**Shielded Cat6 keystone coupler**

**Who needs it, and why**
- Installers who join two ready-made shielded patch cords at a patch panel or wall plate, without tools or termination.

**What it is**
- A snap-in module with two RJ45 sockets back to back, wired 1:1. Both plugs go in with their tabs down.

**Must fit**
- Keystone port 14.9 × 19.2 mm in a 1.6 mm panel; ports at 18 mm pitch.
- Face 14.5 × 16 mm, standing 8 to 9 mm in front of the panel.
- IEC 60603-7 plugs: opening 11.9 × 6.8 mm, tab slots 6.3 and 4.06 mm, tab catch 2.4 mm behind the face with 6 mm clear beyond it. Contacts at 1.02 mm pitch. Plug 11.68 mm wide.

**Targets**
- Depth 40 mm at most; mass under 10 g, as many hang on plastic plates.
- Goes in from behind and comes out by hand, with under 30 N on the catch and at least 0.6 mm of hold on the panel.
- Either cord withstands a 50 N pull.
- At least 0.98 N on each mated contact; 750 matings.
- Cat6 to 250 MHz, counted as two connections: near-end crosstalk 48 dB at 100 MHz and 40 dB at 250 MHz.
- Cord screens joined through the module.
- PoE+ at 57 V; each contact rated for 1.5 A.
- Indoor, unsealed; plastics to V0.

**Business**
- 500,000 a year. Factory cost under €1.50.
- We are a connector maker with moulding, pressing and assembly floors. Our suppliers cover die casting, turning, plating, wire forming, circuit boards, cable and machined parts.

# The design

**What the port and the plugs leave me**

The face is 14.5 × 16 mm and the plug opening takes 11.9 × 6.8 of it. I put the opening's centre 7 mm above the underside. That leaves 3.6 mm below for the plug's tab and 5.6 mm above for springs and wiring. The worst mechanical case is 50 N on either cord: a rear pull must end on the front of the panel, a front pull on its back.

Two bought board jacks would be the quick answer. Shielded ones are typically about 16 mm wide and 21 mm deep, so they don't pass a 14.9 mm port, and two make 42 mm against the 40 allowed. I make my own sockets, 33 mm over both faces.

**Pin 1 faces pin 8**

With both tabs down, the sockets are turned half round to each other, so pin 1 of one lies opposite pin 8 of the other. Eight straight strips from socket to socket would therefore cross-wire the cords. The paths have to cross, and Cat6 also asks for some cancelling of the crosstalk that plugs and contacts add. Both point to a circuit board.

An upright board between the sockets gives the shortest paths. But its contacts come from both sides, and the second set covers the first set's joints. I lay the board lengthwise over both sockets instead: 10.9 × 21.6 × 0.8 mm FR4, bought in, with four copper layers. All sixteen tails come up through it and are soldered from one side in one pass. The cost target decides this. The price is 17 to 19 mm of conductor behind the blades, which hurts crosstalk.

The holes are 0.75 mm. In a single row at 1.02 pitch only 0.27 mm would remain between them, too little for two 0.15 mm copper rings. So odd and even pins get separate rows 2.04 mm apart, and there are two contacts, short and long.

**A spring folded over the plug**

Each contact is 0.35 mm phosphor bronze strip. It leaves the board, runs forward, bows round above the socket's mouth and comes back as a leg sloping at 23°. A nominal blade lifts the leg by nearly 0.6 mm. I form the leg 9° further open, so it already presses on its rest before a plug arrives. I estimate 1.2 N on a nominal blade and 1.05 N on the lowest.

The leg is 0.46 mm wide, but the bow is 0.7. At the bow the lever is about 7.6 mm, so the stress is 1.2 × 7.6 / (0.7 × 0.35² / 6) = 640 MPa against a yield of 750. A blade as far above nominal as the lowest is below it makes that 720. At 0.46 mm throughout, the same force would mean 970 MPa and the contact would set.

The contacts are stamped in a progressive die. Hard gold goes only where the blade wipes, over nickel; gold all over would spend the cost target on metal nobody touches. Eight contacts are moulded into a PBT-GF30 bar, which stands soldering heat and places all the tails at once.

**Two blocks, because the tab shoulders face inward**

The plug's tab catches behind two shoulders, and the steel that forms them must come from the inner end. A one-piece body has no inner end, and the board couldn't get in either. So there are two housings that meet at mid-length, moulded along the socket's axis. The contact tips ride in a comb with 0.58 mm slots and 0.44 mm teeth. Such thin teeth want a plastic that flows easily, so the housings are flame-retardant PA6 rather than ABS.

Two loops on the rear housing snap over barbs on the front one. They spread by 0.55 mm: 1.5 × 0.75 × 0.55 / 5.2² = 2.3% strain, once. The barbs have 0.25 mm of room, so that the loops click in spite of the mouldings' scatter. They hold the halves together only until the metal skin is on.

**Holding the panel from both sides**

The front housing has a fixed hook, 8 mm wide and 1.3 mm high, which goes over the port's lower edge first. The rear housing has the spring latch. A separate steel latch would be livelier, but it is one more piece to make and fit, so I mould the latch on.

Its arm is 10.2 × 1.2 mm, and 7.6 mm long from throat to ridge. The ridge stands 1.1 mm above the arm, and the port's edge keeps the arm bent by 0.2 mm, so nothing rattles upward. Going in, the latch bends by some 1.3 to 1.4 mm. I estimate 14 N for that, since the cored root gives as well. The stress is then 14 × 7.6 / 2.45 = 43 MPa, close to the yield of conditioned PA6. Below the arm there are 2.2 mm to the skin, which is enough to release it and also stops a heavy thumb.

A rib on each side bears on the panel's back. The module can sit 0.2 mm off centre in the port, so a rib must stand out more than 0.4 mm to catch on both sides. I make it 0.7, which gives 15.9 mm overall and clears the neighbours at 18 mm pitch.

**The skin**

A die-cast zinc shell would be stiff, but even with 0.6 mm walls it weighs 61 × 33 × 0.6 × 0.0066 = 8 g before anything goes in. Folded 0.2 mm brass comes to about 3.4 g for the same walls. At this volume a progressive die also makes it cheaply, with windows, ribs and earth fingers in one strip. It is nickel plated after folding.

Each socket has four earth fingers, bent in from the window's sides. The plug moves each by 0.32 mm. On a 5.5 mm finger with a rigid root that is 1.5 × 0.2 × 0.32 / 5.5² = 0.32%, or 350 MPa, about the yield of half-hard brass. The bend at the root gives too, so I expect about 250. A plug at the end of its 0.11 mm side play makes it some 340; if the fingers set, the brass needs a harder temper. A 4 mm finger would reach 660 MPa and stay bent. Two opposite fingers unfold to about 12.8 mm in a 13 mm window, so they can't be much longer.

The rear shell has four side tabs that slip under the front shell and keep the walls in line. Two more underneath are soldered to it. They carry the screen, and in a rear pull they also carry load: 50 / (2 × 1.5 × 2.5) = 6.7 MPa if they take it all and the solder runs through the whole lap.

**Putting it together**

1. Mould each holder round eight contacts.
2. Set both holders under the board and solder sixteen tails from above.
3. Slide this insert into the front housing; pointed comb teeth lead the tips in.
4. Close the rear housing over it until the loops snap.
5. Push on the rear shell, then the front shell, press both faces home and solder the two laps.
6. Test wiring, insulation and screen on every piece.

**Where it stands against the brief**

- Port, face and plug sizes: met. The face stands 8.2 mm in front of the panel, or about 8.5 when the module is pulled forward onto its ribs, and there are 6.5 mm behind the tab catch. The port's thin margin is at the latch's tip: it swings in about the sill's back corner at √(4.1² + 18.5²) = 19.0 mm, 0.2 under the upper edge.
- Depth: met, 33 mm. Mass: met, about 8 g. Width at the 18 mm pitch: met, 15.9 mm.
- Hold on the panel: met, 1.3 mm at the hook and 1.1 mm at the latch.
- Under 30 N on the catch: missed, by estimate. The 14 N applies at the ridge; a thumb nearer the root needs clearly more. Midway along the 6 mm behind the panel it is at least 14 × 7.6 / 3 = 35 N, and dry nylon is about twice as stiff. The arm must become longer or thinner, or get a thumb pad close to the panel.
- 50 N pull: to be tested. The two tab shoulders see 50 / (2 × 0.9) = 28 MPa if both bear. The panel also pushes on the latch above the arm's centre, which tends to tip the nose down. In a front pull the port's edges meet the ribs on their 45° flanks and squeeze the thin side walls inward. Should either give way, the ridge needs an undercut or the ribs steeper flanks.
- Contact force of 0.98 N: to be tested; the estimated 1.05 N on the lowest blade is a thin margin. A six-position plug lifts pins 1 and 8 further and may set them slightly. If force is lacking, the strip must have a higher yield and more preload.
- 750 matings: to be tested.
- Crosstalk: missed, narrowly. Between pairs 3-6 and 4-5 I estimate 47.9 dB at 100 MHz and 39.5 at 250. Samples must confirm it and the board's copper must be trimmed. Crossing the contacts would be the next step.
- Screen: met by fingers, shells and soldered laps, and tested on each piece.
- PoE+ and 1.5 A a contact: to be tested. 1.5 A over a contact's 0.16 mm² is 9.3 A/mm², and I estimate a rise of 14 to 18 K if only the solder joint cools it. The board's tracks are to be 0.5 mm wide outside and 0.7 inside.
- V0: not shown yet. The chosen grades are V0 only from a rated thickness, which must cover the comb's 0.44 mm teeth. Indoor use: met; nothing is sealed.
- Cost: not costed; pieces and assembly must be priced against the €1.50 before release. The moulded latch, stamped skin, gold stripe and single soldering pass serve it.

design.py (build123d, millimetres) builds the pieces and their assembly, and ends with product, the parts list, where each made piece names the folder of its shop programs. Its other words: bodies: what moves as one, the first standing still; joins: how the copies of a body hold; flexible: thin and springy; stops: copies that meet at the end of a range; order: each copy with the way it comes from, and how far; show: about six seconds of the product at work; stands: false if it is held, hung or bolted down; mounted: what a wall, door or bench holds; part_of: the larger machine; limbs: a latch, tab or flap that bends as part of its piece; yearly: how many are made in a year; spec: the ratings, loads, sizes and flows of such a product; tools: tool points with their payload.

FILE: design.py
"""Shielded Cat6 keystone coupler: two RJ45 sockets back to back, wired pin for pin.

Housings, shells and contacts have their socket's face at y = 0 and the shell's underside at z = 0.
The front pieces are turned half round in the assembly.
"""
from math import atan2, cos, degrees, radians, sin, tan

from build123d import *


# Keystone face, for a 14.9 x 19.2 port in a 1.6 panel
WIDTH, HEIGHT, LENGTH = 14.5, 16, 33
CATCH = 8.2  # from the front face to the upright faces of latch and hook
HOOK_W, HOOK_H, HOOK_L, HOOK_LAND = 8, 1.3, 2.8, 0.5  # fixed panel hook
GAP, FIT, PLAY = 0.05, 0.15, 0.2  # at seams and under the shells' walls; in guides; round the hook

# RJ45 jack and plug, IEC 60603-7
JACK_W, JACK_H, JACK_Z = 11.9, 6.8, 7
KEY_W, KEY_Z, SLOT_W = 6.3, 2, 4.06
SLOT_Z = 0.8
SHOULDER_Y, STOP_Y, NOSE_Z = 2.4, 8.9, 6.2  # latch shoulders, plug stop and room for the plug's nose
PITCH, PLUG_W, BLADE_H, BLADE_Y = 1.02, 11.68, 6.02, STOP_Y - 0.6
FLOOR_Z, ROOF_Z = JACK_Z - JACK_H / 2, JACK_Z + JACK_H / 2
PIN_X = {pin: (pin - 4.5) * PITCH for pin in range(1, 9)}

# Shells, of half-hard brass
SHEET, BEND_R, RELIEF_D = 0.2, 0.2, 0.7
SKIN, FOLD = SHEET / 2, BEND_R + SHEET
REAR_DEPTH = 17.5
FRONT_DEPTH = LENGTH - REAR_DEPTH - 2 * GAP
SIDE_H, TOP_W = HEIGHT - 2 * (SHEET + GAP), WIDTH - 2 * (SHEET + GAP)
WINDOW_W, WINDOW_H, WINDOW_R = 13, 7.9, 0.15
STEP_W, STEP_Z, NOTCH_W = 6.9, 1.5, 4.9
FINGER_W, FINGER_PITCH, FINGER_R, FINGER_X = 2.6, 3.5, 0.4, 6.1
FINGER_L, FINGER_ANGLE, TOE_L, TOE_ANGLE = 5.5, 5, 0.6, 2
TAB_W, TAB_PITCH, TAB_NOTCH_W, TAB_NOTCH_DEPTH, JOGGLE_ANGLE = 2.7, 7.2, 3, 0.6, 35
TAB_Y, PIP_L, PIP_W, PIP_H, PIP_Y = 20.7, 1.5, 0.7, 0.15, 19.6  # the tabs' ends, with pips that the front shell lies on
LAP_W, LAP_X, LAP_GAP = 1.5, 5.15, 0.1  # two tabs underneath are soldered to the front shell and carry the screen
APRON_Y = 22.8  # the rear shell's bottom runs on between them and closes the hook's slot
DENT_L, DENT_W, DENT_H, DENT_Y = 1.8, 0.6, 0.15, 17  # oblong and clear of the tab's bend
RIB_L, RIB_W, RIB_H, RIB_Y = 8.2, 2.6, 0.7, 11.2  # with a flat crown
CUTOUT_W, CUTOUT_Y, TOP_SHORT = 10.5, 12.6, 0.3
FINGER_Z = (JACK_Z - FINGER_PITCH / 2, JACK_Z + FINGER_PITCH / 2)
TAB_Z = ((HEIGHT - TAB_PITCH) / 2, (HEIGHT + TAB_PITCH) / 2)

# Housings, of flame-retardant nylon: ABS would not fill the comb's teeth
DRAFT, MOUTH_R, EDGE, CORNER_R = 0.5, 0.35, 0.3, 0.3
SHUT_ANGLE = 3  # lean of the windows in the socket's roof and floor, where the mould's halves shut on each other
MIDDLE = LENGTH / 2  # the halves meet here
WALL, BASE_Z, RAMP_Y, RAMP_ANGLE = 1.1, 1.2, 6, 3
LEAD_X = 6.55  # the face is chamfered beyond this, to lead the shell on
RECESS_X, RECESS_Y = 6.14, 6.8  # grooves for the ground fingers
ROOM_W, CEILING_Z, CHAMBER_W, GUIDE_W = 8.3, 14.8, 10.2, 11.1
COMB_T, COMB_SLOT, POINT_L, POINT_W = 1.2, 0.58, 0.5, 0.1  # the teeth are pointed toward the contacts' way in
CORE_W, CORE_H, CORE_X = 1.1, 3.4, 5.55  # coring over the socket
CHANNEL_W, CHANNEL_Z = LAP_W + 2 * PLAY, 2.7  # coring under it, which keeps the nylon off the soldered laps
LOOP_L, LOOP_W, LOOP_T, EYE_L, EYE_W = 6.6, 6.4, 0.75, 5.2, 3.4  # the rear half's two snap loops
BARB_H, BARB_L, BARB_LAND, BARB_ROOM = 0.6, 2, 0.4, 0.25  # and the front half's barbs, with room to click in

# Panel latch
LATCH_W, ROOT_Y, PARTING_Y, THROAT_Y, TIP_Y = 10.2, 13.7, 15.6, 17.2, 27.3
ARM_Z, ARM_T, ARM_RISE, BACK_R, THROAT_R = 19.3, 1.2, 0.5, 1.8, 0.7
RIDGE_Z, RIDGE_LAND, TIP_T, LATCH_R = 20.5, 0.4, 0.3, 0.15
LUG_W, LUG_H = 0.4, 0.3
ROOT_WALL, ROOT_CORE_H, ROOT_CORE_R = 1.3, 1.1, 0.5  # the root is cored from the throat, below its radius
CORBEL_H = 0.5  # where it overhangs the housing's end

# Contacts, of spring-temper phosphor bronze strip (yield 750 MPa)
STRIP, STRIP_R, LEG_W, SPRING_W = 0.35, 1.05, 0.46, 0.7  # leg and run are narrow, the bow between them wide
TAIL_Z, RUN_Z, KNEE_Y, SLOPE, LEG_L = 14.7, 12.3, 6, 23, 10.8
CROWN, HEEL = (2.8, 15.1), (1.1, 12.3)  # the bow's two corners before rounding, as (y, z)
TAPER_L, LEG_TAPER_Y, RUN_TAPER_Y = 0.5, 3.9, 5.3  # the narrow ends begin here
ROW_Y = (8.1, 8.1 + 2 * PITCH)  # solder rows of the odd and the even pins
PRELOAD = 9  # degrees that the legs are sprung against the comb, for 1 N or more on the lowest blade

# Holders and board
BOARD_W, BOARD_L, BOARD_T, BOARD_Z, PAD_HOLE = 10.9, 21.6, 0.8, 13.55, 0.75
INSERT_Y = MIDDLE - BOARD_L / 2
HOLDER_W, HOLDER_T, HOLDER_Y, HOLDER_L = GUIDE_W - 2 * GAP, 1.9, 6.7, 4.5


def step(point, length, angle):
    """The point that lies length further on, at angle from the first axis."""
    return point[0] + length * cos(radians(angle)), point[1] + length * sin(radians(angle))


def joggled(wall, offset):
    """The middle line of a tab that steps in from a wall of the rear shell, as (across, y)."""
    corner = (wall, REAR_DEPTH + SHEET)
    foot = step(corner, offset / sin(radians(JOGGLE_ANGLE)), 90 + JOGGLE_ANGLE)
    return [(wall, REAR_DEPTH), corner, foot, (foot[0], TAB_Y)]


# Middle lines of fingers and tabs
KNUCKLE = (FINGER_X, SKIN)
CREST = step(KNUCKLE, FINGER_L, 90 + FINGER_ANGLE)
FINGER_PATH = [(WINDOW_W / 2, SKIN), KNUCKLE, CREST, step(CREST, TOE_L, 90 + TOE_ANGLE)]
TAB_PATH, LAP_PATH = joggled(WIDTH / 2 - SKIN, SHEET + PIP_H), joggled(-SKIN, SHEET + LAP_GAP)
SEAT_X = TAB_PATH[-1][0] - SKIN


def contact_path(row):
    """A contact's middle line as (y, z): solder tail, run, rise, bow and sloping leg."""
    return [(row, TAIL_Z), (row, RUN_Z), (KNEE_Y, RUN_Z), CROWN, HEEL, step(HEEL, LEG_L, -SLOPE)]


def across(y, z=0):
    """A sketch plane square to the sockets' axis, facing the mouth."""
    return Plane.XZ.offset(-y).shift_origin((0, y, z))


def mirrored(half):
    """A whole outline from its right half."""
    return half + [(-x, *rest) for x, *rest in reversed(half)]


def strip(path, thickness=SHEET, radius=BEND_R):
    """The section of sheet that is folded along a middle line."""
    with BuildSketch() as section:
        with BuildLine():
            FilletPolyline(*path, radius=radius + thickness / 2)
        trace(line_width=thickness)
    return section.sketch


def bead(plane, length, width, height):
    """One face of an upright emboss that stands on a plane."""
    with BuildPart() as form:
        with BuildSketch(plane):
            SlotOverall(length, width, rotation=90)
        extrude(amount=height, taper=45)
        crown = form.faces().sort_by(Axis(plane.origin, plane.z_dir))[-1]
        fillet(crown.edges(), BEND_R)
    return form.part


def drafted(width, low, high, small, big, x=0, radius=CORNER_R, angle=DRAFT):
    """A box along y that has these sizes at y = small and opens with the draft to y = big."""
    depth = abs(big - small)
    grow = 2 * depth * tan(radians(angle))
    with BuildPart() as box:
        with BuildSketch(Plane((x, big, (low + high) / 2), x_dir=(1, 0, 0), z_dir=(0, small - big, 0))) as section:
            Rectangle(width + grow, high - low + grow)
            if radius:
                fillet(section.vertices(), radius)
        extrude(amount=depth, taper=angle)
    return box.part


def window_outline():
    """The plug window as (x, z); its notch runs out through the bottom fold."""
    sill = JACK_Z - WINDOW_H / 2
    half = [(NOTCH_W / 2, -SHEET), (NOTCH_W / 2, STEP_Z), (STEP_W / 2, STEP_Z), (STEP_W / 2, sill),
            (WINDOW_W / 2, sill), (WINDOW_W / 2, sill + WINDOW_H)]
    return mirrored(half)


def finger_pair():
    with BuildPart() as fingers:
        with BuildSketch():
            add(strip(FINGER_PATH))
        extrude(amount=FINGER_W / 2, both=True)
        tip = fingers.faces().sort_by(Axis.Y)[-1]
        fillet(tip.edges().sort_by(SortBy.LENGTH)[:2], FINGER_R)
        mirror(about=Plane.YZ)
    return fingers.part


def shell(depth):
    """What both shells have: a face with its window and ground fingers, and four walls folded from it."""
    centre = (0, 0, HEIGHT / 2)
    with BuildPart() as box:
        with BuildSketch(across(0, HEIGHT / 2)):
            Rectangle(WIDTH - 2 * FOLD, HEIGHT - 2 * FOLD)
        extrude(amount=-SHEET)
        # side walls, then top and bottom
        for plane, span, breadth in ((Plane(centre), WIDTH, SIDE_H), (Plane(centre, (0, 0, 1), (-1, 0, 0)), HEIGHT, TOP_W)):
            with BuildSketch(plane):
                add(strip([(span / 2 - FOLD - GAP, SKIN), (span / 2 - SKIN, SKIN), (span / 2 - SKIN, depth)]))
                mirror(about=Plane.YZ)
            extrude(amount=breadth / 2, both=True)
        # round reliefs where the folds meet
        with BuildSketch(*[Plane((x * (WIDTH / 2 - FOLD), FOLD, HEIGHT / 2 + z * (HEIGHT / 2 - FOLD)), z_dir=(x, -1, z))
                           for x in (-1, 1) for z in (-1, 1)]):
            Circle(RELIEF_D / 2)
        extrude(amount=2 * FOLD, both=True, mode=Mode.SUBTRACT)
        with BuildSketch(across(0)) as window:
            Polygon(*window_outline(), align=None)
            fillet(window.vertices(), WINDOW_R)
        extrude(amount=-FOLD, mode=Mode.SUBTRACT)
        with Locations(*[(0, 0, z) for z in FINGER_Z]):
            add(finger_pair())
    return box.part


def make_rear_shell():
    with BuildPart() as rear:
        add(shell(REAR_DEPTH))
        # the top is cut out round the latch
        with BuildSketch(Plane.XY.offset(HEIGHT)):
            with Locations((0, CUTOUT_Y)):
                RectangleRounded(CUTOUT_W, REAR_DEPTH, WINDOW_R, align=(Align.CENTER, Align.MIN))
            with Locations((0, REAR_DEPTH)):
                Rectangle(WIDTH, 2 * TOP_SHORT)
        extrude(amount=-SHEET, mode=Mode.SUBTRACT)
        with BuildSketch(*[Plane.XY.offset(z) for z in TAB_Z]):
            add(strip(TAB_PATH))
            mirror(about=Plane.YZ)
        extrude(amount=TAB_W / 2, both=True)
        for side in (-1, 1):
            for z in TAB_Z:
                inside = Plane((side * (WIDTH / 2 - SHEET), DENT_Y, z), x_dir=(0, 1, 0), z_dir=(-side, 0, 0))
                add(bead(inside, DENT_L, DENT_W, DENT_H))
                add(bead(inside.offset(-SHEET), DENT_L, DENT_W, DENT_H), mode=Mode.SUBTRACT)
                outside = Plane((side * (SEAT_X + SHEET), PIP_Y, z), x_dir=(0, 1, 0), z_dir=(side, 0, 0))
                add(bead(outside, PIP_L, PIP_W, PIP_H))
                add(bead(outside.offset(-SHEET), PIP_L, PIP_W, PIP_H), mode=Mode.SUBTRACT)
        # solder laps and apron
        with BuildSketch(*[Plane((x, 0, 0), x_dir=(0, 0, -1), z_dir=(1, 0, 0)) for x in (-LAP_X, LAP_X)]):
            add(strip(LAP_PATH))
        extrude(amount=LAP_W / 2, both=True)
        with Locations((0, REAR_DEPTH)):
            Box(HOOK_W, APRON_Y - REAR_DEPTH, SHEET, align=(Align.CENTER, Align.MIN, Align.MIN))
    return rear.part


def make_front_shell():
    with BuildPart() as front:
        add(shell(FRONT_DEPTH))
        # ribs that bear on the back of the panel
        for side in (-1, 1):
            outside = Plane((side * WIDTH / 2, RIB_Y, HEIGHT / 2), x_dir=(0, 1, 0), z_dir=(side, 0, 0))
            add(bead(outside, RIB_L, RIB_W, RIB_H))
            add(bead(outside.offset(-SHEET), RIB_L, RIB_W, RIB_H), mode=Mode.SUBTRACT)
        with BuildSketch(Plane.YZ):
            with Locations(*[(FRONT_DEPTH, z) for z in TAB_Z]):
                Rectangle(2 * TAB_NOTCH_DEPTH, TAB_NOTCH_W)
        extrude(amount=WIDTH, both=True, mode=Mode.SUBTRACT)
        # the bottom slides on beside the fixed hook, and is notched where the laps are soldered
        with BuildSketch():
            with Locations((0, CATCH - HOOK_L)):
                Rectangle(HOOK_W + 2 * PLAY, FRONT_DEPTH, align=(Align.CENTER, Align.MIN))
            with Locations((0, FRONT_DEPTH)):
                Rectangle(2 * LAP_X + CHANNEL_W, 2 * TAB_NOTCH_DEPTH)
        extrude(amount=SHEET, mode=Mode.SUBTRACT)
    return front.part


def tab_slot():
    """The slot for the plug's tab. Behind the shoulders it narrows, and runs out in the floor."""
    with BuildPart() as slot:
        add(drafted(SLOT_W, 0, FLOOR_Z, SHOULDER_Y, SHEET, radius=0))
        extrude(slot.faces().sort_by(Axis.Y)[-1], amount=RAMP_Y - SHOULDER_Y, taper=SHUT_ANGLE)
        split(bisect_by=Plane.XY.offset(SLOT_Z).rotated((RAMP_ANGLE, 0, 0)))
    return slot.part


def socket():
    """The room that opens to the mouth: plug, latch slots and finger grooves."""
    with BuildPart() as room:
        add(tab_slot())
        add(drafted(KEY_W, KEY_Z, JACK_Z, SHOULDER_Y, SHEET, radius=0))
        add(drafted(JACK_W, FLOOR_Z, ROOF_Z, STOP_Y, SHEET, radius=0))
        half = FINGER_W / 2 + SKIN
        for z in FINGER_Z:
            add(drafted(2 * RECESS_X, z - half, z + half, RECESS_Y, SHEET, radius=0))
            with BuildSketch(Plane((0, SHEET, z))):
                Trapezoid(2 * (RECESS_X + BEND_R), 2 * EDGE, 45, align=(Align.CENTER, Align.MIN))
            extrude(amount=half, both=True)
    return room.part


def chamber():
    """The room that opens to the middle, behind the latch shoulders and round the contacts"""
    comb_back = STOP_Y + COMB_T
    rest_z = HEEL[1] - (comb_back - HEEL[0]) * tan(radians(SLOPE)) - STRIP / 2 / cos(radians(SLOPE))
    lintel_y = SHEET + WALL
    lintel_z = ROOF_Z + (STOP_Y - lintel_y) * tan(radians(DRAFT))
    with BuildPart() as room:
        # behind the latch shoulders; the floor's edges lean as far as the plug stop
        add(drafted(KEY_W, FLOOR_Z - EDGE, NOSE_Z, SHOULDER_Y, STOP_Y, radius=0, angle=SHUT_ANGLE))
        extrude(room.faces().sort_by(Axis.Y)[-1], amount=MIDDLE - STOP_Y, taper=-DRAFT)
        add(drafted(KEY_W, BASE_Z, FLOOR_Z + EDGE, SHOULDER_Y, MIDDLE))
        # room for the contacts' bows and solder tails
        add(drafted(ROOM_W, lintel_z, HEIGHT, lintel_y, MIDDLE, radius=0, angle=SHUT_ANGLE))
        split(bisect_by=Plane.XY.offset(CEILING_Z).rotated((DRAFT, 0, 0)), keep=Keep.BOTTOM)
        # guides, against whose roof the contacts press the board
        add(drafted(GUIDE_W, BOARD_Z - HOLDER_T - FIT, BOARD_Z + BOARD_T, INSERT_Y - FIT, MIDDLE, radius=0))
        add(drafted(CHAMBER_W, FLOOR_Z, ROOF_Z, comb_back, MIDDLE))
        # flared comb slots in the plug stop; the contacts' tips rest on their floors
        half = [(COMB_SLOT / 2, STOP_Y), (COMB_SLOT / 2, comb_back - POINT_L), ((PITCH - POINT_W) / 2, comb_back)]
        with BuildSketch(Plane.XY.offset(rest_z)):
            with GridLocations(PITCH, 0, len(PIN_X), 1):
                Polygon(*mirrored(half), align=None)
        extrude(amount=ROOF_Z - rest_z)
    return room.part


def housing(parting):
    """What both housings have. The outside is drafted both ways from y = parting."""
    inset = SHEET + GAP
    with BuildPart() as body:
        with BuildSketch(across(parting, HEIGHT / 2)):
            RectangleRounded(WIDTH - 2 * inset, HEIGHT - 2 * inset, EDGE)
        extrude(amount=parting - SHEET, taper=DRAFT)
        extrude(body.faces().sort_by(Axis.Y)[-1], amount=MIDDLE - parting, taper=DRAFT)
        add(socket(), mode=Mode.SUBTRACT)
        mouth = body.faces().sort_by(Axis.Y)[0].inner_wires()[0].edges()
        fillet([edge for edge in mouth if abs(edge.center().X) < JACK_W / 2 and edge.center().Z > BASE_Z], MOUTH_R)
        add(chamber(), mode=Mode.SUBTRACT)
        for side in (-1, 1):
            add(drafted(CORE_W, CEILING_Z - CORE_H, CEILING_Z, INSERT_Y - WALL, SHEET, side * CORE_X), mode=Mode.SUBTRACT)
            for end in (SHEET, MIDDLE):
                add(drafted(CHANNEL_W, -WALL, CHANNEL_Z, parting, end, side * LAP_X), mode=Mode.SUBTRACT)
        with BuildSketch():
            Polygon((LEAD_X, SHEET), (WIDTH / 2, SHEET), (WIDTH / 2, SHEET + WIDTH / 2 - LEAD_X), align=None)
            mirror(about=Plane.YZ)
        extrude(amount=HEIGHT, mode=Mode.SUBTRACT)
    return body.part


def arm_top(y):
    return ARM_Z + (y - ROOT_Y) * tan(radians(ARM_RISE))


def latch_plan():
    """The latch seen from above: its sides are drafted both ways from the parting line."""
    half = [(LATCH_W / 2 - abs(y - PARTING_Y) * tan(radians(DRAFT)), y) for y in (ROOT_Y, PARTING_Y, TIP_Y)]
    with BuildPart() as plan:
        with BuildSketch():
            Polygon(*mirrored(half), align=None)
        extrude(amount=2 * HEIGHT)
    return plan.part


def root_core():
    low = HEIGHT + SHEET
    return drafted(LATCH_W - 2 * ROOT_WALL, low, low + ROOT_CORE_H, ROOT_Y + ROOT_WALL, THROAT_Y + THROAT_R, radius=ROOT_CORE_R)


def latch():
    ridge, seat, under_tip = LENGTH - CATCH, HEIGHT - SHEET, arm_top(TIP_Y) - ARM_T
    with BuildPart() as arm:
        with BuildSketch(Plane.YZ) as profile:
            Polygon((ROOT_Y, seat - CORBEL_H), (MIDDLE, seat - CORBEL_H), (THROAT_Y, seat),
                    (THROAT_Y, arm_top(THROAT_Y) - ARM_T), (TIP_Y, under_tip), (TIP_Y, under_tip + TIP_T),
                    (ridge + RIDGE_LAND, RIDGE_Z), (ridge, RIDGE_Z), (ridge, arm_top(ridge)), (ROOT_Y, ARM_Z), align=None)
            fillet(profile.vertices().sort_by_distance((ROOT_Y, ARM_Z))[0], BACK_R)
            fillet(profile.vertices().sort_by_distance((THROAT_Y, ARM_Z - ARM_T))[0], THROAT_R)
            fillet([corner for corner in profile.vertices() if corner.X >= ridge], LATCH_R)
        extrude(amount=LATCH_W / 2, both=True)
        add(latch_plan(), mode=Mode.INTERSECT)
        # lugs hold the shell's top down
        with BuildSketch(across(PARTING_Y, HEIGHT + SKIN)):
            Rectangle(LATCH_W + 2 * LUG_W, LUG_H, align=(Align.CENTER, Align.MIN))
        extrude(amount=PARTING_Y - THROAT_Y)
        add(root_core(), mode=Mode.SUBTRACT)
    return arm.part


def eyes():
    """The openings of the two snap loops"""
    with BuildPart() as openings:
        with Locations((SEAT_X, MIDDLE, JACK_Z)):
            Box(2 * LOOP_T, EYE_L, EYE_W, align=(Align.CENTER, Align.MIN, Align.CENTER))
        mirror(about=Plane.YZ)
    return openings.part


def make_rear_housing():
    with BuildPart() as rear:
        add(housing(PARTING_Y))
        with BuildSketch(across(MIDDLE, JACK_Z)):
            with GridLocations(2 * SEAT_X - LOOP_T, 0, 2, 1):
                Rectangle(LOOP_T, LOOP_W)
        extrude(amount=-LOOP_L, taper=DRAFT)
        chamfer(rear.edges().group_by(Axis.Y)[-1], BEND_R)
        add(eyes(), mode=Mode.SUBTRACT)
        add(latch())
    return rear.part


def seats():
    """Recesses in the front housing's sides, for the rear shell's tabs and for the loops, each round its barb"""
    floor, catch = SEAT_X - LOOP_T - GAP, MIDDLE - EYE_L + BARB_ROOM
    beside = (Align.MIN, Align.MAX, Align.CENTER)
    with BuildPart() as recesses:
        with Locations(*[(SEAT_X, MIDDLE, z) for z in TAB_Z]):
            Box(WIDTH / 2 - SEAT_X, TAB_Y - MIDDLE + PLAY, TAB_NOTCH_W, align=beside)
        with Locations((floor, MIDDLE, JACK_Z)):
            Box(WIDTH / 2 - floor, LOOP_L + FIT, LOOP_W + PLAY, align=beside)
        with BuildSketch(Plane.XY.offset(JACK_Z)):
            Polygon((floor, catch), (floor + BARB_H, catch), (floor + BARB_H, catch + BARB_LAND), (floor, catch + BARB_L), align=None)
        extrude(amount=EYE_W / 2 - FIT, both=True, mode=Mode.SUBTRACT)
        mirror(about=Plane.YZ)
    return recesses.part


def make_front_housing():
    with BuildPart() as front:
        add(housing(CATCH))
        with BuildSketch(Plane.YZ):
            Polygon((CATCH - HOOK_L, FOLD), (CATCH - HOOK_LAND, -HOOK_H), (CATCH, -HOOK_H), (CATCH, FOLD), align=None)
        extrude(amount=HOOK_W / 2, both=True)
        add(seats(), mode=Mode.SUBTRACT)
        # a bevel under the latch's corbel
        with BuildSketch(Plane.YZ):
            top = HEIGHT - SHEET - GAP
            Polygon((MIDDLE, top - CORBEL_H), (MIDDLE, top), (LENGTH - THROAT_Y, top), align=None)
        extrude(amount=LATCH_W / 2 + PLAY, both=True, mode=Mode.SUBTRACT)
    return front.part

def contact(row):
    """A flat spring about the plane x = 0"""
    with BuildPart() as spring:
        with BuildSketch(Plane.YZ):
            add(strip(contact_path(row), STRIP, STRIP_R))
        extrude(amount=SPRING_W / 2, both=True)
        # the leg narrows to fit the plug's slots, the run to fit the board's holes
        for y, amount in ((LEG_TAPER_Y, -ROOF_Z), (RUN_TAPER_Y, ROOF_Z)):
            with BuildSketch(Plane.XY.offset(BOARD_Z - HOLDER_T)):
                Polygon((LEG_W / 2, y), (SPRING_W / 2, y - TAPER_L), (SPRING_W / 2, MIDDLE), (LEG_W / 2, MIDDLE), align=None)
                mirror(about=Plane.YZ)
            extrude(amount=amount, mode=Mode.SUBTRACT)
    return spring.part


def make_short_contact():
    return contact(ROW_Y[0])


def make_long_contact():
    return contact(ROW_Y[1])


def pin_row(pin):
    return ROW_Y[0] if pin % 2 else ROW_Y[1]


def contact_set():
    """Eight contacts as they lie in the holder."""
    return [Location((x, -HOLDER_Y, -RUN_Z)) * contact(pin_row(pin)) for pin, x in PIN_X.items()]


def make_contact_holder():
    """A bar that is moulded round the runs of eight contacts. It bears their force and leads them into the comb"""
    contacts = contact_set()
    with BuildPart() as holder:
        with Locations((0, 0, BOARD_Z - RUN_Z)):
            Box(HOLDER_W, HOLDER_L, HOLDER_T, align=(Align.CENTER, Align.MIN, Align.MAX))
        chamfer(holder.edges().filter_by(Axis.Z), EDGE)
        add(contacts, mode=Mode.SUBTRACT)
    return holder.part


def make_board():
    """The bare board, about its middle"""
    with BuildPart() as board:
        with BuildSketch():
            Rectangle(BOARD_W, BOARD_L)
            with Locations(*[(end * x, end * (pin_row(pin) - MIDDLE)) for pin, x in PIN_X.items() for end in (1, -1)]):
                Circle(PAD_HOLE / 2, mode=Mode.SUBTRACT)
        extrude(amount=BOARD_T)
    return board.part


REAR, FRONT = Location((0, 0, HOOK_H)), Location((0, LENGTH, HOOK_H), (0, 0, 180))

if __name__ == "__main__":
    holder, short, long = make_contact_holder(), make_short_contact(), make_long_contact()
    assembly = Compound(children=[
        FRONT * make_front_housing(),  # Front housing-1
        REAR * make_rear_housing(),  # Rear housing-1
        FRONT * make_front_shell(),  # Front shell-1
        REAR * make_rear_shell(),  # Rear shell-1
        REAR * Location((0, MIDDLE, BOARD_Z)) * make_board(),  # Board-1
        *[end * Location((0, HOLDER_Y, RUN_Z)) * holder for end in (REAR, FRONT)],  # Contact holder
        *[end * Location((PIN_X[pin], 0, 0)) * short for end in (REAR, FRONT) for pin in (1, 3, 5, 7)],  # Short contact
        *[end * Location((PIN_X[pin], 0, 0)) * long for end in (REAR, FRONT) for pin in (2, 4, 6, 8)],  # Long contact
    ])

ENDS = {"rear": REAR, "front": FRONT}
CONTACTS = {(end, pin): f"{'Short' if pin % 2 else 'Long'} contact-{4 * n + (pin + 1) // 2}"
            for n, end in enumerate(ENDS) for pin in PIN_X}
# Degrees: the latch down to the shell; fingers and legs as far as a plug of nominal size presses them.
LATCH_SWING = 12.8
FINGER_SWING = round(degrees(atan2(PLUG_W / 2 - CREST[0] + SKIN, CREST[1])), 1)
LEG_ROOT = step(HEEL, STRIP_R + STRIP, -SLOPE)
LEG_SWING = round(SLOPE - degrees(atan2(LEG_ROOT[1] - FLOOR_Z - BLADE_H - STRIP / 2, BLADE_Y - LEG_ROOT[0])), 1)


def limb(name, copy, place, box, root, axis, swing):
    hinge = Axis(root, axis).located(place)
    return {"name": name, "of": copy, "box": box, "at": hinge.position, "axis": hinge.direction, "range": [0, swing]}


LATCH = limb("latch", "Rear housing-1", REAR, [[-LATCH_W, THROAT_Y + THROAT_R, HEIGHT], [LATCH_W, LENGTH, 2 * HEIGHT]],
             (0, THROAT_Y, ARM_Z - ARM_T / 2), (-1, 0, 0), LATCH_SWING)
FINGERS = [limb(f"{end} fingers {name}", f"{end.title()} shell-1", place,
                [[min(0, side * WINDOW_W / 2), FOLD, FLOOR_Z], [max(0, side * WINDOW_W / 2), STOP_Y, ROOF_Z]],
                (side * FINGER_X, SKIN, JACK_Z), (0, 0, -side), FINGER_SWING)
           for end, place in ENDS.items() for name, side in (("left", -1), ("right", 1))]
LEGS = [limb(f"{end} pin {pin}", copy, ENDS[end], [[-SPRING_W, LEG_ROOT[0], FLOOR_Z], [SPRING_W, MIDDLE, LEG_ROOT[1] + STRIP / 2]],
             (PIN_X[pin], *LEG_ROOT), (1, 0, 0), LEG_SWING) for (end, pin), copy in CONTACTS.items()]
HOLDERS = {end: f"Contact holder-{n + 1}" for n, end in enumerate(ENDS)}

product = {
    "name": "Shielded Cat6 keystone coupler",
    "yearly": 500000,
    "pieces": {
        "Front housing": {"folder": "front_housing", "material": "PA6 V0", "finish": "black plastic"},
        "Rear housing": {"folder": "rear_housing", "material": "PA6 V0", "finish": "black plastic"},
        "Front shell": {"folder": "front_shell", "material": "brass C260", "finish": "nickel"},
        # its side walls spring apart while the tabs ride over the rear housing
        "Rear shell": {"folder": "rear_shell", "material": "brass C260", "finish": "nickel", "flexible": True},
        "Board": {"folder": "board", "material": "FR4", "finish": "green"},
        "Contact holder": {"folder": "contact_holder", "material": "PBT-GF30 V0", "finish": "black plastic"},
        "Short contact": {"folder": "short_contact", "material": "phosphor bronze", "finish": "gold", "flexible": True},
        "Long contact": {"folder": "long_contact", "material": "phosphor bronze", "finish": "gold", "flexible": True},
    },
    "bodies": {"coupler": ["Front housing-1"]},
    "joins": [
        *[[HOLDERS[end], copy, "overmould"] for (end, pin), copy in CONTACTS.items()],
        *[[copy, "Board-1", "solder"] for copy in CONTACTS.values()],
        ["Rear housing-1", "Front housing-1", "snap"],
        # soft solder, by iron in the two notches, while a fixture presses both shells' faces onto the housings
        ["Front shell-1", "Rear shell-1", "solder"],
    ],
    "limbs": [LATCH, *FINGERS, *LEGS],
    "stops": [{"joint": "latch", "at": LATCH_SWING, "between": ["latch", "Front shell-1"]}],
    "order": [
        {"put": ["Front housing-1"]},
        *[{"group": f"{end} contacts", "steps": [{"put": [CONTACTS[end, pin] for pin in PIN_X]}, {"put": [holder], "from": [0, 0, 1], "travel": 5}]}
          for end, holder in HOLDERS.items()],
        {"group": "insert", "steps": [
            {"put": ["Board-1"]},
            *[{"put": [f"@{end} contacts"], "from": [0, 0, -1], "travel": 5} for end in ENDS],
        ]},
        {"put": ["@insert"], "from": [0, -1, 0], "travel": 20},
        {"put": ["Rear housing-1"], "from": [0, -1, 0], "travel": 30},
        {"put": ["Rear shell-1"], "from": [0, -1, 0], "travel": 25},
        {"put": ["Front shell-1"], "from": [0, 1, 0], "travel": 20},
    ],
    "show": [
        {"move": {"latch": LATCH_SWING}, "seconds": 1.5},
        {"move": {"latch": 0}, "seconds": 0.5},
        {"move": {spring["name"]: spring["range"][1] for spring in FINGERS + LEGS}, "seconds": 2},
        {"move": {spring["name"]: 0 for spring in FINGERS + LEGS}, "seconds": 2},
    ],
    "stands": False,
    # the panel is held between the hook in front and the ribs behind
    "mounted": ["Front housing-1", "Front shell-1"],
    "part_of": "keystone patch panel",
    "spec": {
        "size": [LENGTH, WIDTH + 2 * RIB_H, RIDGE_Z + HOOK_H],
        "grams": 8,
        "mates": [["Rear shell-1", "RJ45 jack"], ["Front shell-1", "RJ45 jack"], ["Front shell-1", "keystone jack"]],
        # with the latch pressed it is first tilted off its hook, and then drawn out
        "swap": {"pull": [0, -1, 0], "grip": "Rear shell-1", "release": "latch", "tools": False},
        "volts": 57,  # PoE passes through; the coupler takes no power
        "ip": 20,
        "amps": {"Short contact-1": 1.5, "Long contact-1": 1.5},
        "loads": [{"on": "Rear housing-1", "newtons": 50, "way": [0, -1, 0],
                   "at": [(KEY_W + SLOT_W) / 4, SHOULDER_Y, KEY_Z + HOOK_H]}],
    },
}
